**Hand-over note: multi-tube vortex mixer with clamp lid**

I visited a group of food and clinical laboratories. Their staff hold tubes one by one on a small vortexer, which takes most of a morning and hurts their wrists. They want a bench machine that vortexes a whole batch under one clamp lid. We expect to sell 2,000 a year.

- **Batch:** 50 capped conical 15 ml tubes, half full. Body 16.9 mm, cap 22 mm across, 120 mm long with cap.
- **Mixing:** every tube bottom runs round the same circle, 3 to 4 mm across, at 600 to 2,200 rpm.
- **Other ware:** now and then up to 4 kg in all, at full speed.
- **Place:** 520 mm wide and 320 mm deep with the lid closed, lead not counted, under a shelf 450 mm above the bench. For loading there is 420 mm of free bench beside the machine, on the left in some rooms and on the right in others.
- **Handling:** one person carries it, so 25 kg at most. Lifting the lid takes 20 N at most. Time and speed are set with gloves on.
- **Manners:** it must not walk along the bench.
- **Duty:** two hours a day, 200 days a year, for ten years, in rooms of 5 to 35 °C.
- **Cleaning:** wiped with 70% ethanol. A leaking tube must not wet anything live.
- **Mains:** 230 V through a standard lead (IEC 60320 C14 inlet), built to IEC 61010-1.
- **Money:** factory cost at most EUR 450, tooling at most EUR 60,000.

---

## What a 3.6 mm circle does at 2,500 rpm

I take a throw of 1.8 mm, so a circle of 3.6 mm, and a top speed of 2,500 rpm to leave margin over 2,200. Each moving kilogram then pulls with (262 rad/s)² × 1.8 mm = 123 N.

| Case | Moving mass, estimated | Pull |
|---|---|---|
| Empty tray and rack | 1.35 kg | 166 N |
| 50 half-full tubes | 2.05 kg | 252 N |
| 4 kg of other ware | 5.35 kg | 660 N |

## Same circle for every tube, lid out of the way

The tray must circle without turning, and the lid must clear the tubes under a 450 mm shelf.

| Question | Chosen | Alternative | Why it loses |
|---|---|---|---|
| What keeps the tray from turning | four rubber mounts | extra idler cranks | more bearings and eccentrics, at matched spacing, against the EUR 450 |
| What carries the crank | its own spindle, driven by a belt | the motor's 8 mm shaft | bearings for that shaft (about 3.3 kN rating) last (3.3/0.55)³ million turns, or 1,400 h, at even half the load that the spindle's upper bearing takes with tubes |
| How the lid opens | lifts, then swings on one post | hinge at the rear | a lid 216 mm deep, upright from 317 mm, reaches 533 mm |

A loose lid would also work, but its sponge would lie on the bench.

## Crank, mounts and balance

The mounts are 40 × 20 mm, of soft natural rubber. With 16 mm of rubber between their plates, each has a shear stiffness of 0.54 MPa × 1,257 mm² / 16 mm = 42 N/mm. Together they pull the tray inwards with 4 × 42 × 1.8 = 302 N.

Their twisting stiffness is 168 N/mm × (134 mm)² = 3.0 kN m/rad. With tubes in the tray (0.022 kg m²) the twisting resonance lies near 3,500 rpm, above the speed range.

A counterweight above the pulley and a smaller weight at the spindle's foot cancel both force and couple for 50 half-full tubes. One weight alone would leave a couple, since it can't lie at the tray's height.

The spindle's bearings are hardest worked with an **empty** tray, when the weights and the rubber overrule it. Moments about the lower bearing put (136 × 77 + 404 × 60 + 151 × 14) / 27 = 1,360 N on the upper one. A 6204 (12.7 kN) then lasts about 5,400 h, before the belt's pull. For 4,000 h it may take 1,500 N, which leaves the belt at least 140 × 27 / 46.5 = 81 N. With tubes the load is about 1,100 N. The lower bearing is a 6203 (9.6 kN), which takes 1,360 - (136 + 404 - 151) = 971 N and lasts over 6,000 h; the crank bearing a 6202 (7.8 kN), which takes at most 660 - 302 = 358 N and lasts over 60,000 h.

A 24 V, 40 W brushless motor at 3,000 rpm drives through 60 and 72 teeth, which gives 2,500 rpm.

## A heavy base on soft feet

The base is a 12 mm steel plate of about 9 kg. With 4 kg of ware, 3.3 kg stays unbalanced: 3.3 × 1.8 / 24 kg moves the machine by about 0.25 mm. A 20 mm plate would move less, but brings the machine to 26 kg. Suction feet of soft rubber put the machine's own resonances under the upper speeds.

Seats 2 mm deep in the plate locate spindle, columns and posts, so the crank is centred between the mounts.

## A lid that crosses a groove

The lid is a 4 mm aluminium plate with a soft sponge, into which the caps sink 2 mm. In steel the plate alone would weigh 2.6 kg, or 25 N. It slides on two 25 mm stainless posts and is locked by an M8 star knob at each end.

One post has a screwed-on extension of 57 mm with a groove. The lid rises 70.5 mm and leaves the short post. The knob's stud runs into the groove, whose lower shoulder carries the lid as it swings. The extension fits either post, which answers the left-hand and right-hand benches.

The sleeves reach 15 mm further down on the sponge's side. This gives 31 mm of guidance, so 0.4 mm of play lets the far end sag 0.4 / 31 × 350 = 4.5 mm. It clears the short post by 17.5 mm when level.

## Keeping liquid and mains apart

The tray is a welded pan. Curbs 2 mm high stand round the deck holes for crank and supports. Inlet, fuse, switch and 24 V supply sit in one earthed steel box at the rear, and only 24 V leaves it. No deck hole lies over its live parts. Two 33 mm push-and-turn knobs are meant for gloved hands.

## Few moulds, many cut and turned pieces

The tooling limit leaves moulds for the housing and small pieces only. A deep-drawn tray or cast base would each need another large tool.

| Pieces | Material | Process | What it asks of the shape |
|---|---|---|---|
| Base | mild steel S235 | laser cut, drilled, seats milled, painted | seats kept free of paint |
| Housing, control knobs | ABS V0, ABS | injection moulded | draft; 3 mm housing wall; a slide for the sloped panel |
| Feet, trim rings | NBR, silicone | compression moulded | small undercuts only |
| Apron, motor bridge, mains box | DC01, S235, galvanised DX51D | laser cut, bent | bend radii, corner reliefs |
| Tray floor, two rim halves | aluminium 5052-H32 | laser cut, rim bent, TIG welded, anodised | holes and coat after welding |
| Clamp plate | aluminium 5052-H32 | laser cut, chamfered, painted | one thickness |
| Balance weights | S235 | laser cut, drilled | one thickness |
| Spindle housing, bearing holder, columns, supports, collars | aluminium 6061-T6 | turned | round forms; bearing bores to JS6 |
| Eccentric | stainless 303 | turned, journal in offset jaws | steps falling towards each end |
| Posts, extension | stainless 303 | turned, polished | thread reliefs |
| Sleeves | acetal | turned, milled | lead-in chamfers |
| Rack, pads | foam | milled; upper pad sawn | round inside corners |
| Overlay, window pane | PET | die cut | round corners |
| Control board | FR4 | etched, soldered | supports near the knobs |

Bought: motor, belt, pulleys, bearings, mounts, supply, inlet, encoders, display, star knobs and fasteners.

## Order of assembly

1. Build the spindle with its bearings, weights, pulley and crank bearing; screw it into its seat.
2. Fit motor and bridge, pull the belt taut, and screw the bridge down.
3. Fit the wired mains box, apron and cable clips, then columns, mounts and supports.
4. Lower the housing with its board and controls; fit the feet.
5. Screw the tray to the crank's holder, then to each support; press in the lower pad.
6. Push the posts down through the trim rings and bolt them in; add extension, rack and lid.

## Check against the brief

| Target | Verdict |
|---|---|
| 50 tubes | met, 10 × 5 |
| Circle 3 to 4 mm | 3.6 mm at the crank; at the tubes' tips, in their foam, to be tested |
| 600 to 2,200 rpm | up to 2,500 rpm by ratio; both ends to be tested under load |
| 4 kg at full speed | missed with the load spread over the rack; see below |
| 520 × 320 mm, 450 mm shelf | met: 468 × 284 mm with knobs loosened; 402 mm high with the lid raised |
| 420 mm beside it | met, 374 mm from the housing's side; with a wall behind, the lid swings round the front |
| 25 kg | met, 19.8 kg |
| Lid 20 N | met, about 14 N with a hand at each end |
| Controls with gloves | to be tested |
| No walking | missed with 4 kg near 700 rpm, see below; otherwise to be tested |
| 4,000 h | spindle bearings reach it on paper if the belt pulls with less than 80 N, so its tension has to be specified; motor, mounts and belt to be tested |
| 5 to 35 °C | to be tested; mount cores estimated near 60 °C in a 40 °C room |
| Ethanol, leaks | to be tested; for large spills, see below |
| C14 inlet, 230 V | met |
| IEC 61010-1 | to be tested |
| EUR 450, EUR 60,000 | not costed; served by standard bearings, cut and turned pieces, and one large mould |

Weak spots:

- Four kilograms spread over the rack bring the twisting resonance down to about 2,300 rpm, so heavy ware must be centred. To carry it spread out, the mounts must stand further apart, which stiffens the twist without pulling harder on the crank; how far has to be worked out, and may ask for a larger tray.
- Such a load may also just unload a foot near 700 rpm. The feet must be half as stiff, which halves the swing in their load and brings that speed to 700 / √2 = 495 rpm, below the slowest setting; their hold on the bench is then to be tested. How soft a rubber this takes has to be found on moulded feet, since the cups spread under load.
- With its foam in place the pan has little free volume, so a large spill runs over onto the deck. There the trim rings keep it off the 24 V parts below. Their bore of 24.4 mm grips the 25 mm posts, which press the rings outwards into their holes; a bore of 28 mm would leave 1.5 mm open all round. How tight they stay is to be tested.
- The lid has no top stop and can be lifted off. The extension needs a screwed-on cap wider than the sleeve's 25.4 mm bore, which has to be drawn before release.

The model below still has the mounts and feet as first drawn, and no cap on the extension. It can't be released before all three are put right.

design.py (build123d, millimetres) builds the pieces and their assembly, and ends with product, the parts list, where each made piece names the folder of its shop programs. Its other words: bodies: what moves as one, the first standing still; joins: how the copies of a body hold; joints: a tree, each at 0 in the pose drawn; after: joints that move first; holds_by: the pair that keeps a setting, or hand, or load; stops: copies that meet at the end of a range; loops: pins that close a linkage; couples: gears, screws, belts and cables; followers: pushed along until they touch; springs: their two ends; cables: drawn only; order: each copy with the way it comes from, and how far; show: about six seconds of the product at work; comes_out: pulls right out; tube: a soft hose that may be pinched shut; flexes: a piece that bends as the hinge; pushed: stays until it is moved on; bends: pressed aside as the other moves; in_place: wound, tied or threaded where it sits; carries: the load of its use; yearly: how many are made in a year; spec: the ratings, loads, sizes and flows of such a product; turn: leaves its place by turning; tolerances: datums, sizes and fits that matter, by piece. Part 1 of 3:

FILE: design.py
"""Multi-tube vortex mixer: 50 tubes of 15 ml on a 3.6 mm orbit, under a clamp plate that lifts and swings aside."""
import math

from build123d import *


# Base and feet
FOOT_D, FOOT_H, FOOT_NECK, FOOT_LIP, FOOT_X, FOOT_Y = 50, 15, 32, 2, 172, 92
FOOT_DISH, FOOT_DISH_D, FOOT_SKIRT = 5.5, 26, 11
BASE_L, BASE_W, BASE_T, BASE_R = 414, 250, 12, 2
BASE_TOP = FOOT_H + BASE_T
BASE_VENT = 70  # air opening under the motor
SEAT_DEEP, SEAT_PLAY = 2, 0.1  # milled seats that locate posts, columns and spindle
SEAT_Z = BASE_TOP - SEAT_DEEP

# Housing
HOUSING_L, HOUSING_W, RIM_Z, DECK_Z, WALL = 421, 257, 26, 120, 3
DRAFT = 1.5  # side and rear walls lean in
BROW_Y, NOSE_Z, PANEL_TILT = -115, 44, 28
LIP_Z, SLIDE_TAPER = 48.5, PANEL_TILT + 2  # where the inside of the nose turns plumb; taper of the panel's recesses
BROW_R, NOSE_R, EDGE_R, BASE_GAP = 6, 8, 4, 0.8
CONTROL_Z, CONTROL_X = 78, 102
OVERLAY_L, OVERLAY_W, OVERLAY_T, OVERLAY_R, OVERLAY_UP = 406, 72, 0.3, 6, 6.5
WINDOW_L, WINDOW_W = 104, 30
PANE_L, PANE_W, PANE_T, PANE_R, SHAFT_HOLE, RECESS_GAP = 112, 38, 1, 2, 8, 0.5
COLUMN_HOLE, RING_HOLE = 46, 34
HOLDER_HOLE, CURB_W, CURB_H, GATE_D, GATE_Y = 68, 2.5, 2, 6, -37.5  # curbs keep spills on the deck out of its holes; the middle one takes the sprue
RIB_T, RIB_H, RIB_Y = 1.8, 4, 42  # under the deck
BOSS_D, BOSS_H, BOSS_X, BOSS_Y, INSERT_D, INSERT_L = 10, 10, 196, 110, 5, 8
PILLAR_L = DECK_Z - WALL - BOSS_H - BASE_TOP
NOTCH_L, NOTCH_Z, NOTCH_R, NOTCH_DRAFT = 163, 86, 3, 4  # the rear wall is open where the mains box stands
APRON_L, APRON_T, APRON_R, APRON_ANGLE, APRON_Y, APRON_FLANGE, APRON_LEG = 412, 1, 1, 34, -130, 15.5, 23  # under the nose
APRON_LIP = 7
APRON_SCREWS = [(x, -119.5) for x in (-150, 0, 150)]

# Controls
KNOB_D, KNOB_H, KNOB_WALL, KNOB_GAP, KNOB_RING = 33, 10, 2.5, 1.5, 38  # a ring of the housing shows round each knob
KNOB_HUB, KNOB_PLAY, KNOB_RIB, KNOB_SEAT, KNOB_GRIP = 1.6, 0.2, 1, 6, 0.1  # hub and bore over the shaft; width, length and press of three crush ribs
ENCODER_H, ENCODER_SHAFT, ENCODER_L, ENCODER_FLAT, ENCODER_FLAT_L, ENCODER_PUSH = 6.5, 6, 15, 4.5, 7, 0.5  # 11 mm encoder
ENCODER_PINS, ENCODER_LUG = [(-2.5, -7.5), (0, -7.5), (2.5, -7.5), (-2.5, 7), (2.5, 7)], 5.6
ENCODER_ROOM, ENCODER_WALL, ENCODER_PIP, ENCODER_PLAY = 10.2, 1, 1.5, 0.1  # its chamber, the end of its shaft, and that end's play over the dome
DOME_D, DOME_T, DOME_RISE, DOME_WELL, DOME_Z = 10, 0.1, 0.28, 7.5, ENCODER_WALL - ENCODER_H  # it rests on its rim and snaps through onto the sunk centre contact
DETENTS, DETENT_D, DETENT_H, DETENT_DEEP, DETENT_R = 20, 8, 3, 0.15, 1.8  # notched wheel on the encoder's shaft
LEAF_L, LEAF_W, LEAF_T, LEAF_NOSE, LEAF_PRESS = 11.2, 2.5, 0.2, 0.6, 0.2  # the detent spring, drawn slack: its nose lies in the wheel by its preload
BOARD_L, BOARD_W, BOARD_T, BOARD_R, BOARD_BACK, BOARD_SINK = 250, 46, 1.6, 2, 13, 6.8
BOARD_SCREWS = [(side * x, y) for side in (-1, 1) for x, y in ((119, -17), (119, 17), (66, 0))]
SUPPLY_PLUG, MOTOR_PLUG = [(-80 - 3.96 * k, -14) for k in range(2)], [(-78 - 2.5 * k, 14) for k in range(5)]  # plus and minus first
LCD_L, LCD_W, LCD_T, LCD_LEGS, LCD_PIN_X, PIN_PITCH = 112, 36, 7, 2.5, 53, 2.54
LCD_PINS = [(side * LCD_PIN_X, (k - 1.5) * PIN_PITCH) for side in (-1, 1) for k in range(4)]

# Drive, all under the deck and the tray
THROW = 1.8  # half the orbit
MOTOR_D, MOTOR_L, MOTOR_PILOT, MOTOR_SCREWS, MOTOR_X, MOTOR_Z = 60, 55, 50, 49.5, -93.9, 82  # 60 mm flange, M4 on a circle of 70; where a belt of 320 is taut
SHAFT_D, SHAFT_L, FLAT_DEEP, SLIP = 8, 25, 0.5, 0.02  # flats for the set screws; play of pulleys and lower weight
BRIDGE_T, BRIDGE_R, BRIDGE_W, BRIDGE_SPAN, BRIDGE_L, BRIDGE_SCREWS = 3, 3, 70, 74, 118, (104, 44)
BRIDGE_H = MOTOR_Z - BASE_TOP
PILOT_HOLE, MOTOR_HOLE, BRIDGE_SLOT = MOTOR_PILOT + 0.5, 4.8, 11.5  # slots in the bridge's feet tighten the belt
BELT_PITCH, BELT_W, BELT_Z, BELT_LAND, BELT_BACK = 2, 6, 92.5, 0.25, 0.4  # GT2; its faces, in and out from the pitch line
MOTOR_PULLEY, SPINDLE_PULLEY = (60, SHAFT_D, 20), (72, 25, 36)  # teeth, bore, hub: 3,000 rpm give 2,500
PULLEY_HUB, PULLEY_FACE, PULLEY_FLANGE, PULLEY_SCREW_L = 7, 7, 1, 6
PULLEY_DOWN = PULLEY_HUB + PULLEY_FLANGE + PULLEY_FACE / 2  # from the belt's middle to the hub's end
UPPER_BEARING, UPPER_Z, LOWER_BEARING, LOWER_Z = (20, 47, 14), 66, (17, 40, 12), 40  # 6204 and 6203, shielded, clearance C4
SHAFT_FIT, BORE_FIT, SPINDLE_GROOVE = 0.01, 0.035, (16.2, 1.1)
CASE_D, CASE_FLANGE, CASE_FLANGE_T, CASE_ROOM, CASE_LIPS, CASE_SCREWS, KEY_HOLE = 60, 100, 21, (76, 14), (35, 41), 62, 6  # the spindle's housing
CASE_H = UPPER_Z + UPPER_BEARING[2] - SEAT_Z
HUB_D, HUB_H, HUB_Z, NECK_D, TAIL_D, TAIL_Z, SET_SCREW_L = 42, 5, 97, 20, 15, 27, 8
WEIGHT_R, WEIGHT_ANGLE, WEIGHT_T, WEIGHT_SCREW = 56, 150, 8, (15.5, -5)  # its screws fit one way round only
WEIGHT_BORE, WEIGHT_SINK = NECK_D + 0.4, 9
LOWER_R, LOWER_HUB, LOWER_T = 36, 30, 10  # opposite the counterweight: the two cancel force and couple of the tray with 50 half-full tubes
BEARING_BORE, BEARING_D, BEARING_W, BEARING_Z = 15, 35, 11, 117.5  # 6202, shielded, clearance C3
SHAFT_GROOVE, BORE_GROOVE, JOURNAL_END = (14.3, 1.1), (37, 1.6), 2.5  # DIN 471 15 x 1, DIN 472 35 x 1.5
HOLDER_D, HOLDER_H, HOLDER_LIP, HOLDER_SCREWS, HOLDER_FIT = 56, 19, 31, 32, 0.025  # it runs cooler than the spindle's housing
MOUNT_D, MOUNT_H, MOUNT_PLATE, MOUNT_THREAD, MOUNT_STUD, MOUNT_HEAD, MOUNT_Z = 40, 20, 2, 8, 23, (12, 4), 72  # short and of soft rubber, which runs cool; 42 N/mm each in shear: with a loaded rack the tray's twisting resonance lies near 3,500 rpm

# Mains, all in one earthed box that no deck hole lies over
BOX_L, BOX_W, BOX_H, BOX_T, BOX_R, BOX_GAP, BOX_FOOT, BOX_Y, BOX_SCREWS = 164, 63, 62, 1.5, 1.5, 0.2, 14, 91.5, (180, 42)
INLET_AT, INLET_CUT = (-60, 30), (27.5, 47.5)  # IEC C14 inlet with switch: along the box, and above the base
ROCKER_TILT, ROCKER_HEEL, ROCKER_PIN, ROCKER_WELL, SWITCH_PLAY = 9, (8.2, -3), (1, 15), (19.2, 13, 17), 0.1
POLE_PITCH, POLE_WALL, STEM_D, STEM_L, PLUNGER_D, PLUNGER_L = 7, 1, 4.5, 11.5, 2.5, 7.5  # the switch has a stem, spring, plunger and blade for each pole
COIL_D, COIL_WIRE, COIL_RATE, COIL_FREE, COIL_FITTED = 2.4, 0.3, 0.9, 8, 6  # ten active coils
BLADE_L, BLADE_W, BLADE_T, BLADE_TILT, CRADLE_L, CRADLE_H = 17, 4, 0.5, 12, 7, 3.2
CONTACT_X, CONTACT_R, PRONG = 8, 1, 0.8  # prongs on the knife edge stand in notches of the blade
VENT_L, VENT_W, VENT_PITCH, VENTS, VENT_AT = 36, 2.5, 7, 9, (30, 32)
SUPPLY_L, SUPPLY_W, SUPPLY_H, SUPPLY_AT, SUPPLY_SCREWS, SUPPLY_TAP = 109, 52, 33.5, (23, 32), (80, 36), 6
GROMMET_HOLE, GROMMET_BORE, GROMMET_D, GROMMET_LIP, GROMMET_AT = 10, 7, 14, 2, (16, 24)
EARTH_AT, EARTH_STUD_L, TAG_T, TOOTHED_T, SPRING_T, WASHER_T = (-60, -16), 12, 0.75, 0.5, 0.9, {4: 0.8, 5: 1}
CLIP_BORE, CLIP_BAND, CLIP_W, CLIP_LEGS, CLIP_SCREW = 5, 1.2, 10, 2.6, 10.5
CLIPS = [Location((x, y, BASE_TOP), (0, 0, turn)) for x, y, turn in ((84, 0, 0), (-30, -64, -90))]  # 24 V, motor

# Tray, rack and tubes
TRAY_L, TRAY_W, TRAY_H, TRAY_T, TRAY_R, TRAY_EDGE, TRAY_Z = 295, 208, 29.5, 1.5, 1.5, 0.3, 132
FLOOR_T, FLOOR_HOLE, FLOOR_SINK = 3, 7, 11.2
COLUMN_X, COLUMN_Y, COLUMN_D = 110, 76, 25
COLUMN_L, COLUMN_TAPS = MOUNT_Z - SEAT_Z, ((MOUNT_THREAD, 12), (MOUNT_THREAD, 25))  # fixed columns under the rubber mounts
SUPPORT_L, SUPPORT_TAPS = TRAY_Z - MOUNT_Z - MOUNT_H, ((MOUNT_THREAD, 25), (5, 12))  # from the mounts up through the deck
PAD_T = TRAY_H - FLOOR_T
NEST_DEEP, NEST_PLAY, NEST_LEAD, NEST_R, PAD_GRIP = 10, 0.5, 2, 6.5, 0.6
RACK_L, RACK_W, RACK_T, RACK_R = 272, 182, 45, 3
RACK_Z = TRAY_Z + TRAY_H - NEST_DEEP
WELL_D, WELL_LEAD, WELL_PITCH, WELLS = 17.2, 0.8, (25.7, 32), (10, 5)  # hole for the 15 ml conical tube
WELL_DEEP, TIP_HOLE = 23.5, 6
TUBE_D, TUBE_L, TUBE_CONE, TUBE_TIP, TUBE_IN, CAP_D, CAP_H = 16.9, 120, 22, 3.5, 31.5, 22, 16
TUBE_Z = RACK_Z + RACK_T - TUBE_IN

# Posts and clamp plate
POST_D, POST_L, POST_X, POST_THREAD, POST_TAP = 25, 317, 175, 12, 24
EXTENSION_L, GROOVE_D, GROOVE_W, GROOVE_AT = 57, 20, 12, 35
STUD_L, STUD_LEAD, STUD_RELIEF = 18, 1.2, (9.4, 4)  # screws into either post by hand
RING_D, RING_BORE, RING_H, RING_LIP = 44, POST_D - 0.6, 2, 1  # the bore grips the post, which presses the ring into its hole
UPPER_L, UPPER_W, UPPER_T, SQUEEZE = 292, 206, 34, 2  # soft sponge, which the caps sink into
PLATE_L, PLATE_W, PLATE_T, PLATE_R = 400, 216, 4, 55
PLATE_Z = TUBE_Z + TUBE_L + UPPER_T - SQUEEZE
COLLAR_D, COLLAR_H = 50, 13
CLAMP_DOWN = COLLAR_H / 2
SLEEVE_D, SLEEVE_BORE, SLEEVE_HOLE, SLEEVE_RING, RING_SEAT = 29, 25.4, 29.8, (32, 1.5), (32.4, 1.6)
HEEL_L, HEEL_D, HEEL_W = 15, 36, 16
COLLAR_STUDS, COLLAR_STUD_L, NUT_POCKET = 14, 16, (8.5, 6.5)
STAR_D, STAR_H, STAR_HUB, STAR_HUB_H, STAR_LOBES, STAR_STUD, STAR_THREAD, STAR_PITCH = 42, 28, 19, 11, 7, 16, 8, 1.25
CLAMP_Z = PLATE_Z - CLAMP_DOWN
LIFT = SEAT_Z + POST_L + GROOVE_AT + STAR_THREAD / 2 - CLAMP_Z  # until the stud can run into the groove and carry the plate

CLEAR = {3: 3.4, 4: 4.5, 5: 5.5, 8: 9, 12: 13.5}  # clearance holes
TAP_DRILL, PITCH = {4: 3.3, 5: 4.2, 8: 6.8, 12: 10.2}, {3: 0.5, 4: 0.7, 5: 0.8, 8: 1.25, 12: 1.75}
EDGE, TAP_RUN_OUT = 0.5, 5  # chamfer of turned pieces and plates; drilled depth under a blind thread
UP, DOWN = (Align.CENTER, Align.CENTER, Align.MIN), (Align.CENTER, Align.CENTER, Align.MAX)


def tan(angle):
    return math.tan(math.radians(angle))


def cos(angle):
    return math.cos(math.radians(angle))


def corners(x, y):
    return [(-x, -y), (x, -y), (x, y), (-x, y)]


def panel_y(z):
    return BROW_Y - (DECK_Z - z) * tan(PANEL_TILT)


PANEL = Plane((0, panel_y(CONTROL_Z), CONTROL_Z), (1, 0, 0), (0, -1, tan(PANEL_TILT)))
BOX_REAR, BOX_FRONT = (Plane((0, side * BOX_W / 2, 0), (-side, 0, 0), (0, side, 0)) for side in (1, -1))
BOX_END, BOX = Plane((BOX_L / 2, 0, 0), (0, 1, 0), (1, 0, 0)), Pos(0, BOX_Y, BASE_TOP)
INLET_SEAT = BOX_REAR.location * Pos(-INLET_AT[0], INLET_AT[1])
FEET, BOSSES, COLUMNS = corners(FOOT_X, FOOT_Y), corners(BOSS_X, BOSS_Y), corners(COLUMN_X, COLUMN_Y)
POSTS, CONTROLS = [(-POST_X, 0), (POST_X, 0)], [(-CONTROL_X, 0), (CONTROL_X, 0)]
MOTOR_HOLES, HOLDER_HOLES = corners(MOTOR_SCREWS / 2, MOTOR_SCREWS / 2), corners(HOLDER_SCREWS / 2, HOLDER_SCREWS / 2)
BRIDGE_HOLES, SUPPLY_HOLES, BOX_HOLES = (corners(x / 2, y / 2) for x, y in (BRIDGE_SCREWS, SUPPLY_SCREWS, BOX_SCREWS))
BRIDGE_FEET, BOX_FEET = [(MOTOR_X + y, x) for x, y in BRIDGE_HOLES], [(x, BOX_Y + y) for x, y in BOX_HOLES]
WEIGHT_HOLES, CASE_HOLES = [(side * WEIGHT_SCREW[0], WEIGHT_SCREW[1]) for side in (-1, 1)], corners(CASE_SCREWS / 2, CASE_SCREWS / 2)
WELL_PLACES = [((i - (WELLS[0] - 1) / 2) * WELL_PITCH[0], (j - (WELLS[1] - 1) / 2) * WELL_PITCH[1]) for j in range(WELLS[1]) for i in range(WELLS[0])]
COLLAR_HOLES, CLIP_HOLES = corners(COLLAR_STUDS, COLLAR_STUDS), [tuple((clip * Pos(CLIP_SCREW, 0)).position)[:2] for clip in CLIPS]
PLATE_HOLES = [(x + u, y + v) for x, y in POSTS for u, v in COLLAR_HOLES]
BASE_TAPPED = {8: FEET, 5: BRIDGE_FEET + CASE_HOLES, 4: APRON_SCREWS + CLIP_HOLES + BOX_FEET}
BASE_DRILLED = {POST_THREAD: POSTS, MOUNT_THREAD: COLUMNS, 4: BOSSES}
BASE_SEATS = [(POST_D, POSTS), (COLUMN_D, COLUMNS), (CASE_FLANGE, [(0, 0)])]


# Made pieces
def make_base():
    with BuildPart() as base:
        with BuildSketch():
            RectangleRounded(BASE_L, BASE_W, BASE_R)
            with Locations((MOTOR_X, 0)):
                Circle(BASE_VENT / 2, mode=Mode.SUBTRACT)
        extrude(amount=BASE_T)
        chamfer(base.faces().filter_by(Plane.XY).edges(), EDGE)
        for d, places in BASE_SEATS:
            with Locations(*[(x, y, BASE_T) for x, y in places]):
                Hole((d + SEAT_PLAY) / 2, SEAT_DEEP)
        for thread, places in BASE_TAPPED.items():
            with Locations(*places):
                Hole(thread / 2)
        for screw, places in BASE_DRILLED.items():
            with Locations(*places):
                Hole(CLEAR[screw] / 2)
    return base.part


def foot_form():
    with BuildPart() as foot:
        with BuildSketch(Plane.XZ) as section:
            Polygon((0, FOOT_DISH), (FOOT_DISH_D / 2, FOOT_DISH), (FOOT_D / 2 - 2 * FOOT_LIP, 0), (FOOT_D / 2, 0), (FOOT_D / 2, FOOT_LIP),
                    (FOOT_NECK / 2, FOOT_SKIRT), (FOOT_NECK / 2 - 0.5, FOOT_H), (0, FOOT_H), align=None)
            fillet([v for v in section.vertices() if v.Y == FOOT_SKIRT], 3)
        revolve(axis=Axis.Z)
    return foot.part


def make_foot():
    """Suction cup, moulded over the head of its bolt."""
    with BuildPart() as foot:
        add(foot_form())
        add(FOOT_BOLT * make_foot_bolt(), mode=Mode.SUBTRACT)
    return foot.part


FOOT_BOLT = Location((0, 0, FOOT_H - 2), (180, 0, 0))


def housing_form(inset=0):
    """The housing as a solid: its outside, or with the wall as inset the room in it."""
    with BuildPart() as form:
        with BuildSketch(Plane.YZ) as side:
            lean = (DECK_Z - RIM_Z) * tan(DRAFT)
            chin, tip = Vector(-HOUSING_W / 2, RIM_Z), Vector(panel_y(NOSE_Z), NOSE_Z)
            below = chin + (chin - tip)
            if inset:  # the nose is open underneath, where the apron closes it
                tip = Vector(panel_y(LIP_Z), LIP_Z)
                below = Vector(tip.X - (LIP_Z - below.Y) * tan(DRAFT), below.Y)
            Polygon(below, (HOUSING_W / 2 + (RIM_Z - below.Y) * tan(DRAFT), below.Y), (HOUSING_W / 2 - lean, DECK_Z), (BROW_Y, DECK_Z), tip, align=None)
            offset(amount=-inset, kind=Kind.INTERSECTION)
            nose, brow, rear = side.vertices().sort_by_distance(tip)[0], *side.vertices().group_by(Axis.Y)[-1].sort_by(Axis.X)
            for corner, radius in ((nose, NOSE_R), (brow, BROW_R), (rear, EDGE_R + 1)):
                fillet(side.vertices().sort_by_distance(corner)[0], radius - inset)
        extrude(amount=HOUSING_L, both=True)
        split(bisect_by=Plane((HOUSING_L / 2, 0, RIM_Z), z_dir=(1, 0, tan(DRAFT))).offset(-inset), keep=Keep.BOTTOM)
        split(bisect_by=Plane((-HOUSING_L / 2, 0, RIM_Z), z_dir=(-1, 0, tan(DRAFT))).offset(-inset), keep=Keep.BOTTOM)
        ends = form.faces().sort_by(Axis.X)
        fillet([e for e in ends[0].edges() + ends[-1].edges() if e.center().Z > RIM_Z - 1], EDGE_R - inset)
        split(bisect_by=Plane.XY.offset(RIM_Z))
        if inset:  # the rim reaches down over the edge of the base
            with BuildSketch(Plane.XY.offset(RIM_Z)):
                RectangleRounded(BASE_L + 2 * BASE_GAP, BASE_W + 2 * BASE_GAP, BASE_R)
            extrude(amount=BASE_TOP + BASE_GAP - RIM_Z)
    return form.part


def notch_form():
    with BuildPart(mode=Mode.PRIVATE) as notch:
        with BuildSketch(Plane.XZ.offset(-HOUSING_W / 2)) as outline, Locations((0, RIM_Z)):
            Trapezoid(NOTCH_L, NOTCH_Z - RIM_Z, 90 - NOTCH_DRAFT, align=(Align.CENTER, Align.MIN))
            fillet(outline.vertices().group_by(Axis.Y)[-1], NOTCH_R)
        extrude(amount=2 * WALL, both=True)
    return notch.part


def make_housing(drilled=True):
    with BuildPart() as housing:
        add(housing_form())
        add(housing_form(WALL), mode=Mode.SUBTRACT)
        ceiling = Plane.XY.offset(DECK_Z - WALL)
        with BuildSketch(ceiling):  # ribs run into the side walls
            span = HOUSING_L - 2 * (DECK_Z - RIM_Z) * tan(DRAFT) - WALL
            with Locations((0, -RIB_Y), (0, RIB_Y)):
                Rectangle(span, RIB_T)
            with Locations(*corners((BOSS_X + span / 2) / 2, BOSS_Y)):
                Rectangle(span / 2 - BOSS_X, RIB_T)
        extrude(amount=-RIB_H, taper=1)
        with BuildSketch(ceiling):
            with Locations(*BOSSES):
                Circle(BOSS_D / 2 + 0.2)
        extrude(amount=-BOSS_H, taper=1)
        with BuildSketch(ceiling):
            with Locations(*BOSSES):
                Circle(INSERT_D / 2)
        extrude(amount=-BOSS_H, mode=Mode.SUBTRACT)
        with BuildSketch(Plane.XY.offset(DECK_Z)):
            Circle(HOLDER_HOLE / 2 + CURB_W)
            with Locations((0, GATE_Y)):
                Circle(GATE_D / 2)
            with Locations(*COLUMNS):
                Circle(COLUMN_HOLE / 2 + CURB_W)
        extrude(amount=CURB_H, taper=2)
        with BuildSketch(ceiling):
            Circle(HOLDER_HOLE / 2)
            with Locations(*COLUMNS):
                Circle(COLUMN_HOLE / 2)
        extrude(amount=WALL + CURB_H, taper=-2, mode=Mode.SUBTRACT)
        with BuildSketch(ceiling):
            with Locations(*POSTS):
                Circle(RING_HOLE / 2)
        extrude(amount=WALL, mode=Mode.SUBTRACT)
        add(notch_form(), mode=Mode.SUBTRACT)

        for up, length, width, radius, deep in ((OVERLAY_UP, OVERLAY_L + 2 * RECESS_GAP, OVERLAY_W + 2 * RECESS_GAP, OVERLAY_R, OVERLAY_T),
                                                (0, PANE_L + 2 * RECESS_GAP, PANE_W + 2 * RECESS_GAP, PANE_R, OVERLAY_T + PANE_T), (0, WINDOW_L, WINDOW_W, 1, WALL)):
            with BuildSketch(PANEL.offset(-deep)), Locations((0, up)):
                RectangleRounded(length, width, radius)
            extrude(amount=deep, taper=-SLIDE_TAPER, mode=Mode.SUBTRACT)
        if drilled:
            with Locations(*on_panel(CONTROLS, -OVERLAY_T)):
                Hole(SHAFT_HOLE / 2, WALL)
            with Locations(*on_panel(BOARD_SCREWS, -OVERLAY_T)):
                CounterSinkHole(CLEAR[3] / 2, BOARD_SINK / 2, WALL, 90)
    return housing.part


def make_apron():
    with BuildPart() as apron:
        with BuildSketch(Plane.YZ) as section:
            knee = Vector(APRON_Y, 0) + Vector(-APRON_LEG, 0).rotate(Axis.Z, -APRON_ANGLE)
            with Locations((APRON_Y, 0)):
                Rectangle(APRON_FLANGE, APRON_T, align=Align.MIN)
                Rectangle(APRON_LEG, APRON_T, rotation=-APRON_ANGLE, align=(Align.MAX, Align.MIN))
            with Locations(knee):
                Rectangle(APRON_T, APRON_LIP, align=Align.MIN)
            for corner, radius in (((APRON_Y, 0), APRON_R + APRON_T), ((APRON_Y, APRON_T), APRON_R), (knee, APRON_R + APRON_T), (knee + Vector(APRON_T, APRON_T), APRON_R)):
                fillet(section.vertices().sort_by_distance(corner)[0], radius)
        extrude(amount=APRON_L / 2, both=True)
        with Locations(*APRON_SCREWS):
            Hole(CLEAR[4] / 2)
    return apron.part


def make_overlay():
    with BuildPart() as overlay:
        with BuildSketch():
            with Locations((0, OVERLAY_UP)):
                RectangleRounded(OVERLAY_L, OVERLAY_W, OVERLAY_R)
            RectangleRounded(WINDOW_L, WINDOW_W, 1, mode=Mode.SUBTRACT)
            with Locations(*CONTROLS):
                Circle(KNOB_RING / 2, mode=Mode.SUBTRACT)
        extrude(amount=OVERLAY_T)
    return overlay.part


def make_pane():
    with BuildPart() as pane:
        with BuildSketch():
            RectangleRounded(PANE_L, PANE_W, PANE_R)
        extrude(amount=PANE_T)
    return pane.part


def d_section(over):
    """The encoder's 6 mm D shaft, larger all round by over."""
    with BuildSketch(mode=Mode.PRIVATE) as section:
        Circle(ENCODER_SHAFT / 2 + over)
        with Locations((0, ENCODER_FLAT - ENCODER_SHAFT / 2 + over)):
            Rectangle(2 * ENCODER_SHAFT, ENCODER_SHAFT, align=(Align.CENTER, Align.MIN), mode=Mode.SUBTRACT)
    return section.sketch


def make_control_knob():
    with BuildPart() as knob:
        Cone(KNOB_D / 2, KNOB_D / 2 - KNOB_H * tan(4), KNOB_H, align=UP)
        fillet(knob.edges().sort_by(Axis.Z)[-1], 1.5)
        with BuildSketch():
            Circle(KNOB_D / 2 - KNOB_WALL)
            add(d_section(KNOB_HUB), mode=Mode.SUBTRACT)
        extrude(amount=KNOB_H - KNOB_WALL, taper=1, mode=Mode.SUBTRACT)
        fillet(knob.faces().filter_by(Plane.XY).sort_by(Axis.Z)[-2].edges(), 0.5)
        extrude(d_section(KNOB_PLAY), KNOB_H - KNOB_WALL, taper=0.6, mode=Mode.SUBTRACT)
        with BuildSketch(Plane.XY.offset(KNOB_H - KNOB_WALL)):
            with PolarLocations(ENCODER_SHAFT / 2 + KNOB_RIB / 2 - KNOB_GRIP, 2, 210, 240):
                Circle(KNOB_RIB / 2)
            with Locations((0, ENCODER_FLAT - ENCODER_SHAFT / 2 + KNOB_RIB / 2 - KNOB_GRIP)):
                Circle(KNOB_RIB / 2)
        extrude(amount=-KNOB_SEAT)
    return knob.part


def make_board():
    """Its parts face into the housing; encoders and display stand on its underside."""
    with BuildPart() as board:
        with BuildSketch():
            RectangleRounded(BOARD_L, BOARD_W, BOARD_R)
            with Locations(*BOARD_SCREWS):
                Circle(1.6, mode=Mode.SUBTRACT)
            with Locations(*LCD_PINS, *[(x + u, v) for x, _ in CONTROLS for u, v in ENCODER_PINS]):
                Circle(0.5, mode=Mode.SUBTRACT)
            with Locations(*CONTROLS), GridLocations(2 * ENCODER_LUG, 0, 2, 1):
                SlotOverall(2.8, 1.5, rotation=90, mode=Mode.SUBTRACT)
        extrude(amount=BOARD_T)
    return board.part


def make_bridge():
    with BuildPart() as bridge:
        with BuildSketch(Plane.XZ) as section:
            leg = BRIDGE_SPAN / 2
            Polygon((0, BRIDGE_H), (leg, BRIDGE_H), (leg, 0), (BRIDGE_L / 2, 0), (BRIDGE_L / 2, BRIDGE_T), (leg + BRIDGE_T, BRIDGE_T),
                    (leg + BRIDGE_T, BRIDGE_H + BRIDGE_T), (0, BRIDGE_H + BRIDGE_T), align=None)
            for corner, radius in (((leg, BRIDGE_H), BRIDGE_R), ((leg + BRIDGE_T, BRIDGE_T), BRIDGE_R), ((leg, 0), BRIDGE_R + BRIDGE_T), ((leg + BRIDGE_T, BRIDGE_H + BRIDGE_T), BRIDGE_R + BRIDGE_T)):
                fillet(section.vertices().sort_by_distance(corner)[0], radius)
            mirror(about=Plane.YZ)
        extrude(amount=BRIDGE_W / 2, both=True)
        Hole(PILOT_HOLE / 2)
        with Locations(*MOTOR_HOLES):
            Hole(MOTOR_HOLE / 2)
        with BuildSketch(), Locations(*BRIDGE_HOLES):
            SlotOverall(BRIDGE_SLOT, CLEAR[5], rotation=90)
        extrude(amount=BRIDGE_T, mode=Mode.SUBTRACT)
    return bridge.part


def make_mains_box():
    """Roof, four walls and two feet, folded from one sheet."""
    bend = BOX_R + BOX_T
    with BuildPart() as box:
        with BuildSketch(Plane.YZ) as section:
            Rectangle(BOX_W, BOX_H, align=(Align.CENTER, Align.MIN))
            fillet(section.vertices().group_by(Axis.Y)[-1], bend)
            Rectangle(BOX_W - 2 * BOX_T, BOX_H - BOX_T, align=(Align.CENTER, Align.MIN), mode=Mode.SUBTRACT)
            fillet([v for v in section.vertices() if v.Y == BOX_H - BOX_T], BOX_R)
        extrude(amount=BOX_L / 2)
        with Locations((BOX_L / 2, 0, BOX_H)):  # corner reliefs
            Box(2 * bend, BOX_W, 2 * bend, mode=Mode.SUBTRACT)
        with BuildSketch(Plane.XZ) as end:
            wall, toe = BOX_L / 2, BOX_L / 2 + BOX_FOOT
            Polygon((0, BOX_H - BOX_T), (wall - BOX_T, BOX_H - BOX_T), (wall - BOX_T, 0), (toe, 0), (toe, BOX_T), (wall, BOX_T), (wall, BOX_H), (0, BOX_H), align=None)
            for corner, radius in (((wall - BOX_T, BOX_H - BOX_T), BOX_R), ((wall, BOX_T), BOX_R), ((wall - BOX_T, 0), bend), ((wall, BOX_H), bend)):
                fillet(end.vertices().sort_by_distance(corner)[0], radius)
        extrude(amount=BOX_W / 2 - bend, both=True)
        with Locations((wall, 0, bend)):
            Box(BOX_T, BOX_W - 2 * (BOX_T + BOX_GAP), BOX_H - 2 * bend, align=(Align.MAX, Align.CENTER, Align.MIN))
        mirror(about=Plane.YZ)
        with BuildSketch(Plane(INLET_SEAT)):
            RectangleRounded(*INLET_CUT, 2)
        with BuildSketch(BOX_REAR), Locations((-VENT_AT[0], VENT_AT[1])), GridLocations(VENT_PITCH, 0, VENTS, 1):
            SlotOverall(VENT_L, VENT_W, rotation=90)
        with BuildSketch(BOX_FRONT), Locations(SUPPLY_AT), Locations(*SUPPLY_HOLES):
            Circle(CLEAR[3] / 2)
        with BuildSketch(BOX_END), Locations(GROMMET_AT):
            Circle(GROMMET_HOLE / 2)
        extrude(amount=-BOX_T, mode=Mode.SUBTRACT)
        with Locations(*BOX_HOLES):
            Hole(CLEAR[4] / 2)
        with Locations(EARTH_AT):
            Hole(2)
    return box.part


def make_spindle_housing():
    lower, upper = LOWER_Z + LOWER_BEARING[2] - SEAT_Z, UPPER_BEARING[2]
    with BuildPart() as case:
        Cylinder(CASE_FLANGE / 2, CASE_FLANGE_T, align=UP)
        Cylinder(CASE_D / 2, CASE_H, align=UP)
        chamfer([case.edges().sort_by(Axis.Z)[k] for k in (0, -1)], EDGE)
        Hole(CASE_LIPS[0] / 2)
        with Locations((0, 0, CASE_H)):
            CounterSinkHole((UPPER_BEARING[1] - BORE_FIT) / 2, UPPER_BEARING[1] / 2 + EDGE, upper, 90)
            Hole(CASE_LIPS[1] / 2, upper + 2)
        Cylinder(CASE_ROOM[0] / 2, CASE_ROOM[1], align=UP, mode=Mode.SUBTRACT)
        with Locations(Location((0, 0, CASE_ROOM[1]), (180, 0, 0))):
            CounterSinkHole((LOWER_BEARING[1] - BORE_FIT) / 2, LOWER_BEARING[1] / 2 + EDGE, lower - CASE_ROOM[1], 90)
        with Locations(*CASE_HOLES):
            Hole(CLEAR[5] / 2)
        with BuildSketch(Plane.XZ), Locations((0, TAIL_Z + LOWER_T / 2 - SEAT_Z)):  # for the key of the lower weight's screw
            Circle(KEY_HOLE / 2)
        extrude(amount=-CASE_FLANGE, mode=Mode.SUBTRACT)
    return case.part


SPINDLE_STEPS = [(TAIL_D - SLIP, TAIL_Z), (LOWER_BEARING[0] + SHAFT_FIT, TAIL_Z + LOWER_T), (UPPER_BEARING[0] + SHAFT_FIT, UPPER_Z - 1),
                 (SPINDLE_PULLEY[1] - SLIP, UPPER_Z + UPPER_BEARING[2])]  # diameter, and the height at which it begins
SPINDLE_FLATS = [(TAIL_D / 2 - FLAT_DEEP, TAIL_Z + LOWER_T / 2), (SPINDLE_PULLEY[1] / 2 - FLAT_DEEP, BELT_Z - PULLEY_DOWN + PULLEY_HUB / 2)]  # from the axis, and height
JOURNAL_D, JOURNAL_TOP, FLAT_W = BEARING_BORE + SHAFT_FIT, BEARING_Z + BEARING_W + JOURNAL_END, 6


def make_eccentric():
    """The spindle, drawn at its height above the bench; neck and journal lie THROW off its axis."""
    with BuildPart() as eccentric:
        with Locations((0, 0, HUB_Z)):
            Cylinder(HUB_D / 2, HUB_H, align=UP)
        for d, z in SPINDLE_STEPS[::-1]:
            with Locations((0, 0, HUB_Z)):
                Cylinder(d / 2, HUB_Z - z, align=DOWN)
            chamfer(eccentric.edges().sort_by(Axis.Z)[0], EDGE)
        with Locations((0, -THROW, HUB_Z)):
            Cylinder(NECK_D / 2, BEARING_Z - HUB_Z, align=UP)
            Cylinder(JOURNAL_D / 2, JOURNAL_TOP - HUB_Z, align=UP)
        chamfer(eccentric.edges().sort_by(Axis.Z)[-1], EDGE)
        add(Pos(0, -THROW, BEARING_Z + BEARING_W) * make_ring(SHAFT_GROOVE[0], NECK_D, SHAFT_GROOVE[1]), mode=Mode.SUBTRACT)
        add(Pos(0, 0, LOWER_Z) * make_ring(SPINDLE_GROOVE[0], NECK_D, SPINDLE_GROOVE[1], DOWN), mode=Mode.SUBTRACT)
        with Locations(*[(0, y, z) for y, z in SPINDLE_FLATS]):
            Box(HUB_D, 2 * FLAT_DEEP, FLAT_W, align=(Align.CENTER, Align.MIN, Align.CENTER), mode=Mode.SUBTRACT)
        with Locations(*[(x, y - THROW, HUB_Z + HUB_H) for x, y in WEIGHT_HOLES]):
            Hole(2, HUB_H)
    return eccentric.part


def sector(radius, hub):
    with BuildSketch(mode=Mode.PRIVATE) as flat:
        with BuildLine():
            rim = CenterArc((0, 0), radius, 90 - WEIGHT_ANGLE / 2, WEIGHT_ANGLE)
            Polyline(rim @ 1, (0, 0), rim @ 0)
        make_face()
        Circle(hub / 2)
        fillet(flat.vertices(), 4)
    return flat.sketch


def make_counterweight():
    with BuildPart() as weight:
        extrude(sector(WEIGHT_R, HUB_D + 6), WEIGHT_T)
        Hole(WEIGHT_BORE / 2)
        with Locations(*[(x, y, WEIGHT_T) for x, y in WEIGHT_HOLES]):
            CounterSinkHole(CLEAR[4] / 2, WEIGHT_SINK / 2, counter_sink_angle=90)
    return weight.part


def make_lower_weight():
    with BuildPart() as weight:
        extrude(sector(LOWER_R, LOWER_HUB), LOWER_T)
        Hole(TAIL_D / 2)
        with BuildSketch(Plane.XZ), Locations((0, LOWER_T / 2)):
            Circle(2.5)
        extrude(amount=LOWER_HUB, mode=Mode.SUBTRACT)
    return weight.part


HOLDER_Z = TRAY_Z - HOLDER_H
HOLDER_BORE = BEARING_D - HOLDER_FIT


def make_holder():
    seat = BEARING_Z - HOLDER_Z
    with BuildPart() as holder:
        Cylinder(HOLDER_D / 2, HOLDER_H, align=UP)
        chamfer(holder.edges().filter_by(GeomType.CIRCLE), EDGE)
        Hole(HOLDER_LIP / 2)
        with Locations(Rot(180, 0, 0)):
            CounterSinkHole(HOLDER_BORE / 2, HOLDER_BORE / 2 + 0.5, seat + BEARING_W, 90)
        with Locations((0, 0, seat)):
            Cylinder(BORE_GROOVE[0] / 2, BORE_GROOVE[1], align=DOWN, mode=Mode.SUBTRACT)
        with Locations(*[(x, y, HOLDER_H) for x, y in HOLDER_HOLES]):
            CounterSinkHole(2.5, 2.5 + EDGE, counter_sink_angle=90)
    return holder.part


def tapped_bar(d, length, taps):
    """taps: thread and its depth, below and above."""
    with BuildPart() as bar:
        Cylinder(d / 2, length, align=UP)
        chamfer(bar.edges().filter_by(GeomType.CIRCLE), EDGE)
        for end, (screw, deep) in zip((Rot(180, 0, 0), Pos(0, 0, length)), taps):
            with Locations(end):
                CounterSinkHole(screw / 2, screw / 2 + EDGE, deep, 90)
                Hole(TAP_DRILL[screw] / 2, deep + TAP_RUN_OUT)
    return bar.part


def make_column():
    return tapped_bar(COLUMN_D, COLUMN_L, COLUMN_TAPS)


def make_support():
    return tapped_bar(COLUMN_D, SUPPORT_L, SUPPORT_TAPS)


def make_tray():
    """The floor of the pan; the rim is welded to its edge all round."""
    with BuildPart() as tray:
        with BuildSketch():
            RectangleRounded(TRAY_L - 2 * TRAY_T, TRAY_W - 2 * TRAY_T, TRAY_R)
        extrude(amount=FLOOR_T)
        with Locations(*[(x, y, FLOOR_T) for x, y in COLUMNS + HOLDER_HOLES]):
            CounterSinkHole(FLOOR_HOLE / 2, FLOOR_SINK / 2, counter_sink_angle=90)
    return tray.part


def make_tray_rim():
    with BuildPart() as rim:
        with BuildSketch():
            RectangleRounded(TRAY_L, TRAY_W, TRAY_R + TRAY_T)
            RectangleRounded(TRAY_L - 2 * TRAY_T, TRAY_W - 2 * TRAY_T, TRAY_R, mode=Mode.SUBTRACT)
        extrude(amount=TRAY_H)
        bottom, top = rim.faces().filter_by(Plane.XY).sort_by(Axis.Z)
        chamfer(top.edges() + bottom.outer_wire().edges(), TRAY_EDGE)
        split(bisect_by=Plane.XZ)  # two halves, their seams dressed flush
    return rim.part


PAD_L, PAD_W = TRAY_L - 2 * TRAY_T + PAD_GRIP, TRAY_W - 2 * TRAY_T + PAD_GRIP
NEST_L, NEST_W = RACK_L + 2 * NEST_PLAY, RACK_W + 2 * NEST_PLAY


def make_lower_pad():
    with BuildPart() as pad:
        with BuildSketch():
            RectangleRounded(PAD_L, PAD_W, TRAY_R)
        extrude(amount=PAD_T)
        with BuildSketch(Plane.XY.offset(PAD_T)):
            RectangleRounded(NEST_L, NEST_W, NEST_R)
        extrude(amount=-NEST_DEEP, mode=Mode.SUBTRACT)
        chamfer(pad.faces().sort_by(Axis.Z)[-1].inner_wires()[0].edges(), NEST_LEAD)
    return pad.part


def make_rack():
    with BuildPart() as rack:
        with BuildSketch():
            RectangleRounded(RACK_L, RACK_W, RACK_R)
        extrude(amount=RACK_T)
        with Locations(*[(x, y, RACK_T) for x, y in WELL_PLACES]):
            CounterSinkHole(WELL_D / 2, WELL_D / 2 + WELL_LEAD, WELL_DEEP, 90)
            Hole(TIP_HOLE / 2, TUBE_IN)
    return rack.part


def make_post():
    return tapped_bar(POST_D, POST_L, 2 * [(POST_THREAD, POST_TAP)])


def make_extension():
    with BuildPart() as extension:
        Cylinder(POST_D / 2, EXTENSION_L, align=UP)
        with BuildSketch(Plane.XY.offset(GROOVE_AT)):
            Circle(POST_D)
            Circle(GROOVE_D / 2, mode=Mode.SUBTRACT)
        extrude(amount=GROOVE_W, mode=Mode.SUBTRACT)
        chamfer(extension.edges().filter_by(GeomType.CIRCLE).group_by(SortBy.RADIUS)[-1], EDGE)
        Cylinder(STUD_RELIEF[0] / 2, STUD_RELIEF[1], align=DOWN)
        with Locations((0, 0, -STUD_RELIEF[1])):
            Cylinder(POST_THREAD / 2, STUD_L - STUD_RELIEF[1], align=DOWN)
        chamfer(extension.edges().sort_by(Axis.Z)[0], STUD_LEAD)
    return extension.part


def make_trim_ring():
    """Its lip springs out under the deck."""
    neck = RING_HOLE / 2
    with BuildPart() as ring:
        with BuildSketch(Plane.XZ):
            Polygon((RING_BORE / 2, RING_H), (RING_BORE / 2, -WALL - 3), (neck - 0.5, -WALL - 3), (neck + RING_LIP, -WALL - 0.5), (neck + RING_LIP, -WALL), (neck, -WALL),
                    (neck, 0), (RING_D / 2, 0), (RING_D / 2, 1), (RING_D / 2 - 3, RING_H), align=None)
        revolve(axis=Axis.Z)
    return ring.part


def make_clamp_plate():
    with BuildPart() as plate:
        with BuildSketch():
            RectangleRounded(PLATE_L, PLATE_W, PLATE_R)
        extrude(amount=PLATE_T)
        chamfer(plate.faces().filter_by(Plane.XY).edges(), EDGE)
        with Locations(*POSTS):
            Hole(SLEEVE_HOLE / 2)
        with Locations(*PLATE_HOLES):
            Hole(1.5)
    return plate.part


def cross_hole(d):
    """The way of the clamp knob's stud through collar and sleeve."""
    return Location((0, 0, COLLAR_H - CLAMP_DOWN), (0, 90, 0)) * Cylinder(d / 2, COLLAR_D, align=UP, mode=Mode.PRIVATE)


def make_collar():
    with BuildPart() as collar:
        Cylinder(COLLAR_D / 2, COLLAR_H, align=UP)
        chamfer(collar.edges().sort_by(Axis.Z)[0], EDGE)
        with BuildSketch():
            Circle(HEEL_D / 2)
            Rectangle(HEEL_D, HEEL_W, align=(Align.MAX, Align.CENTER), mode=Mode.INTERSECT)
        extrude(amount=-HEEL_L)
        with Locations((0, 0, COLLAR_H)):
            CounterBoreHole(SLEEVE_D / 2, RING_SEAT[0] / 2, RING_SEAT[1])
        with Locations(*[Location(place, (180, 0, 0)) for place in COLLAR_HOLES]):
            CounterBoreHole(CLEAR[3] / 2, NUT_POCKET[0] / 2, NUT_POCKET[1])
        add(cross_hole(STAR_THREAD), mode=Mode.SUBTRACT)
    return collar.part


SLEEVE_L, SLEEVE_PRESS, SLEEVE_EDGE = COLLAR_H + PLATE_T, 0.1, 0.5


def make_sleeve():
    with BuildPart() as sleeve:
        with Locations((0, 0, SLEEVE_L)):
            Cylinder((SLEEVE_D + SLEEVE_PRESS) / 2, SLEEVE_L + HEEL_L, align=DOWN)
        Hole(SLEEVE_BORE / 2)
        chamfer(sleeve.edges().filter_by(GeomType.CIRCLE), SLEEVE_EDGE)
        Box(SLEEVE_D, COLLAR_D, HEEL_L, align=(Align.MIN, Align.CENTER, Align.MAX), mode=Mode.SUBTRACT)
        add(Pos(0, 0, COLLAR_H) * make_ring(SLEEVE_D, *SLEEVE_RING, DOWN))
        add(cross_hole(CLEAR[STAR_THREAD]), mode=Mode.SUBTRACT)
    return sleeve.part


def make_upper_pad():
    with BuildPart() as pad:
        Box(UPPER_L, UPPER_W, UPPER_T, align=UP)
    return pad.part


# Bought pieces
def make_screw(d, length, head, high, key, shape="cap"):
    with BuildPart() as screw:
        if shape == "countersunk":
            Cone(d / 2, head / 2, high, align=DOWN)
        elif shape != "set":
            Cylinder(head / 2, high, align=UP)
            fillet(screw.edges().sort_by(Axis.Z)[-1], high * (0.1 if shape == "cap" else 0.7))
        Cylinder(d / 2, length, align=DOWN)
        chamfer(screw.edges().sort_by(Axis.Z)[0], d / 10)
        with BuildSketch(screw.faces().sort_by(Axis.Z)[-1]):
            RegularPolygon(key / 2, 6, major_radius=False)
        extrude(amount=-0.5 * high, mode=Mode.SUBTRACT)
    return screw.part


def make_hex_bolt(d, length, flats, high):
    with BuildPart() as bolt:
        with BuildSketch():
            RegularPolygon(flats / 2, 6, major_radius=False)
        extrude(amount=high)
        Cylinder(d / 2, length, align=DOWN)
    return bolt.part


def make_foot_bolt():
    return make_hex_bolt(8, 12, 13, 5.3)


def make_nut(d, flats, high, lock=0):
    with BuildPart() as nut:
        with BuildSketch():
            RegularPolygon(flats / 2, 6, major_radius=False)
        extrude(amount=high)
        Cylinder(flats / 2 - 0.15, high + lock, align=UP)
        Hole(d / 2)
    return nut.part


def make_ring(bore, outside, high, align=UP):
    with BuildPart() as ring:
        Cylinder(outside / 2, high, align=align)
        Hole(bore / 2)
    return ring.part


def make_bearing(bore, outside, width, between):
    """Its inner and its outer ring."""
    return make_ring(bore, between, width), make_ring(between + 0.1, outside, width)

def make_circlip(bore, outside, thick, gap):  # a plain split ring, without lugs
    with BuildPart() as clip:
        add(make_ring(bore, outside, thick))
        Box(gap, outside, thick, align=(Align.CENTER, Align.MAX, Align.MIN), mode=Mode.SUBTRACT)
    return clip.part


def make_standoff(screw, flats, length, stud=0):
    with BuildPart() as standoff:
        with BuildSketch():
            RegularPolygon(flats / 2, 6, major_radius=False, rotation=30)
        extrude(amount=length)
        Cylinder(screw / 2, length + stud, align=UP)
        Cylinder(screw / 2, 10, align=UP, mode=Mode.SUBTRACT)
    return standoff.part


def make_motor():
    with BuildPart() as motor:
        Cylinder(MOTOR_D / 2, MOTOR_L, align=DOWN)
        with BuildSketch():
            RectangleRounded(MOTOR_D, MOTOR_D, 5)
        extrude(amount=-8)
        Cylinder(MOTOR_PILOT / 2, 3, align=UP)
        with Locations(*MOTOR_HOLES):
            Hole(2, 8)
        Hole(SHAFT_D / 2 + 0.02, MOTOR_L - 5)
        Cylinder(SHAFT_D / 2 + 0.02, 3, align=UP, mode=Mode.SUBTRACT)
    return motor.part


def make_motor_shaft():
    with BuildPart() as shaft:
        with Locations((0, 0, SHAFT_L)):
            Cylinder((SHAFT_D - SLIP) / 2, SHAFT_L + MOTOR_L - 6, align=DOWN)
        chamfer(shaft.edges().sort_by(Axis.Z)[-1], 0.5)
        with Locations((0, SHAFT_D / 2 - FLAT_DEEP, SHAFT_L)):
            Box(SHAFT_D, SHAFT_D, 20, align=(Align.CENTER, Align.MIN, Align.MAX), mode=Mode.SUBTRACT)
    return shaft.part


def pitch_radius(pulley):
    return pulley[0] * BELT_PITCH / math.tau


def make_pulley(pulley):  # teeth are left off, here and on the belt
    _, bore, hub = pulley
    with BuildPart() as wheel:
        Cylinder(hub / 2, PULLEY_HUB, align=UP)
        with Locations((0, 0, PULLEY_DOWN)):
            Cylinder(pitch_radius(pulley) + 2, PULLEY_FACE + 2 * PULLEY_FLANGE)
        add(Pos(0, 0, PULLEY_HUB + PULLEY_FLANGE) * make_ring(2 * (pitch_radius(pulley) - BELT_LAND), 3 * pitch_radius(pulley), PULLEY_FACE), mode=Mode.SUBTRACT)
        Hole(bore / 2)
        with Locations(*pulley_screws(pulley, hub / 2)):
            Hole(2, hub / 2)
    return wheel.part


def pulley_screws(pulley, out=None):
    """One bears on the shaft's flat, the other a quarter turn on."""
    return [Rot(0, 0, turn) * Location((0, out or pulley[1] / 2 - sunk + PULLEY_SCREW_L, PULLEY_HUB / 2), (-90, 0, 0)) for turn, sunk in ((0, FLAT_DEEP), (90, SLIP / 2))]


def make_belt():
    big, small = pitch_radius(SPINDLE_PULLEY), pitch_radius(MOTOR_PULLEY)
    slant = math.degrees(math.asin((small - big) / MOTOR_X))
    with BuildPart() as belt:
        with BuildSketch():
            for over, mode in ((BELT_BACK, Mode.ADD), (-BELT_LAND, Mode.SUBTRACT)):
                with BuildLine():
                    right, left = CenterArc((0, 0), big + over, -90 - slant, 180 + 2 * slant), CenterArc((MOTOR_X, 0), small + over, 90 + slant, 180 - 2 * slant)
                    Line(right @ 1, left @ 0)
                    Line(left @ 1, right @ 0)
                make_face(mode=mode)
        extrude(amount=BELT_W / 2, both=True)
    return belt.part


def make_mount_plate():
    with BuildPart() as plate:
        Cylinder(MOUNT_D / 2 - 0.3, MOUNT_PLATE, align=UP)
        Cylinder(MOUNT_THREAD / 2, MOUNT_STUD, align=DOWN)
        Cylinder(MOUNT_HEAD[0] / 2, MOUNT_PLATE + MOUNT_HEAD[1], align=UP)  # the stud's head, buried in the rubber
    return plate.part


def make_mount_rubber():
    """As it sits: the eccentric shears it by THROW, and this lean travels round once a turn."""
    with BuildPart() as rubber:
        with BuildSketch():
            Circle(MOUNT_D / 2)
        lean = Vector(0, -THROW, MOUNT_H - 2 * MOUNT_PLATE)
        extrude(amount=lean.length, dir=lean)
        with Locations((0, 0), lean):
            Cylinder(MOUNT_HEAD[0] / 2 + 0.02, 2 * MOUNT_HEAD[1] + 0.04, mode=Mode.SUBTRACT)
    return rubber.part


def make_cable_clip():
    with BuildPart() as clip:
        with BuildSketch(Plane.XZ):
            Rectangle(CLIP_SCREW + CLIP_W / 2, CLIP_LEGS, align=Align.MIN)
            with Locations((0, CLIP_BORE / 2 + CLIP_BAND)):
                Circle(CLIP_BORE / 2 + CLIP_BAND)
                Circle(CLIP_BORE / 2, mode=Mode.SUBTRACT)
        extrude(amount=CLIP_W / 2, both=True)
        with Locations((CLIP_SCREW, 0)):
            Hole(2.2)
    return clip.part


def make_grommet():
    with BuildPart() as grommet:
        with Locations((0, 0, -BOX_T / 2)):
            Cylinder(GROMMET_D / 2, BOX_T + 2 * GROMMET_LIP)
        fillet(grommet.edges().filter_by(GeomType.CIRCLE), 1)
        add(make_ring(GROMMET_HOLE, 2 * GROMMET_D, BOX_T, DOWN), mode=Mode.SUBTRACT)
        Hole(GROMMET_BORE / 2)
    return grommet.part


SUPPLY_TERMINALS = {name: (side * (SUPPLY_L / 2 - 6), y, 22) for name, side, y in (("live", -1, -5), ("neutral", -1, 5), ("plus", 1, 5), ("minus", 1, -5))}


def make_supply():
    """It stands on its face z = 0, which has four threaded inserts."""
    with BuildPart() as supply:
        Box(SUPPLY_L, SUPPLY_W, 8, align=UP)
        Box(SUPPLY_L - 22, SUPPLY_W, SUPPLY_H, align=UP)
        with Locations(*[(x, y) for x, y, _ in SUPPLY_TERMINALS.values()]):
            Box(12, 10, 20, align=UP)
            Cylinder(3.3, 22, align=UP)
        with Locations(*SUPPLY_HOLES):
            Cylinder(1.5, SUPPLY_TAP, align=UP, mode=Mode.SUBTRACT)
    return supply.part


INLET_TABS = {"live": (-7, -15.5), "neutral": (7, -15.5), "earth": (0, -11.5), "live in": (4, 17.5), "neutral in": (4, 10.5), "live out": (-4, 17.5), "neutral out": (-4, 10.5)}
ROCKER_AT, INLET_DEEP, INLET_BACK, LUG_L, LUG_Z = (0, 14, 2), 24, 32, 17, 1.65
POLES = [(0, side * POLE_PITCH / 2) for side in (-1, 1)]
FULCRUM_DOWN = ((COIL_FITTED + PLUNGER_L - PLUNGER_D / 2) * cos(ROCKER_TILT + BLADE_TILT) + PLUNGER_D / 2 + BLADE_T) / cos(BLADE_TILT)
FULCRUM = Pos(ROCKER_AT) * Pos(0, 0, -FULCRUM_DOWN)


def make_inlet():
    with BuildPart() as inlet:
        with BuildSketch():
            RectangleRounded(31, 51.5, 2)
        extrude(amount=3)
        with BuildSketch():
            RectangleRounded(INLET_CUT[0] - 0.4, INLET_CUT[1] - 0.4, 2.3)
        extrude(amount=-INLET_DEEP)
        with BuildSketch(Plane.XY.offset(3)):
            with Locations((0, -13.5)):
                Polygon((-12.3, -8.3), (12.3, -8.3), (12.3, 3.3), (7.3, 8.3), (-7.3, 8.3), (-12.3, 3.3), align=None)
        extrude(amount=-16.5, mode=Mode.SUBTRACT)
        for pin, length in (("live", 12), ("neutral", 12), ("earth", 15)):  # earth makes first
            with Locations((*INLET_TABS[pin], -13.5)):
                Box(2, 4, length, align=UP)
        with Locations(*[(x, y, -INLET_DEEP) for x, y in INLET_TABS.values()]):
            Box(0.8, 4.8, 2 * (INLET_BACK - INLET_DEEP))
        with Locations((0, ROCKER_AT[1], 3)):
            Box(*ROCKER_WELL, align=DOWN, mode=Mode.SUBTRACT)
        with Locations(ROCKER_AT):
            Cylinder((ROCKER_PIN[0] + SWITCH_PLAY) / 2, ROCKER_PIN[1] + 2 * SWITCH_PLAY, rotation=(90, 0, 0), mode=Mode.SUBTRACT)
            with Locations((0, 0, Vector(ROCKER_HEEL).rotate(Axis.Z, -ROCKER_TILT).Y)):  # the wall between the poles stops the rocker both ways
                Box(ROCKER_WELL[0], POLE_WALL, ROCKER_WELL[2], align=DOWN)
        with BuildSketch(*[FULCRUM * Pos(pole) * Plane.XZ.location for pole in POLES]):  # each blade's knife edge, fixed contact and rest, in one with the body
            Polygon((0, 0), (-CONTACT_R, -CRADLE_H), (CONTACT_R, -CRADLE_H), align=None)
            seat = Vector(CONTACT_X, CRADLE_H - CONTACT_R).rotate(Axis.Z, -BLADE_TILT)
            with Locations((-seat.X, seat.Y), seat):
                Circle(CONTACT_R)
                Rectangle(2 * CONTACT_R, CRADLE_H, align=(Align.CENTER, Align.MAX))
        extrude(amount=BLADE_W / 2, both=True)
        with Locations(FULCRUM), Locations(*POLES), GridLocations(0, BLADE_W - PRONG, 1, 2):
            Box(PRONG, PRONG, 2 * PRONG)
        with BuildSketch(Plane.XY.offset(3)):  # fuse drawer
            Rectangle(24, 8)
            Rectangle(23, 7, mode=Mode.SUBTRACT)
        extrude(amount=-1.5, mode=Mode.SUBTRACT)
        with BuildSketch(Plane.XZ):  # snaps
            edge = INLET_CUT[0] / 2
            Polygon((edge - 0.5, -BOX_T - 0.1), (edge - 0.5, -BOX_T - 7), (edge + 0.8, -BOX_T - 0.1), align=None)
            mirror(about=Plane.YZ)
        extrude(amount=4, both=True)
    return inlet.part


def make_rocker():
    with BuildPart() as rocker:
        with BuildSketch(Plane.XZ):
            Polygon((-8.8, 3.2), (0, 1.8), (8.8, 3.2), ROCKER_HEEL, (-ROCKER_HEEL[0], ROCKER_HEEL[1]), align=None)
        extrude(amount=6.3, both=True)
        Cylinder(ROCKER_PIN[0] / 2, ROCKER_PIN[1], rotation=(90, 0, 0))
        with Locations(*POLES):
            Cylinder(STEM_D / 2, STEM_L, align=DOWN)
            Cylinder((PLUNGER_D + SWITCH_PLAY) / 2, STEM_L, align=DOWN, mode=Mode.SUBTRACT)
    return rocker.part
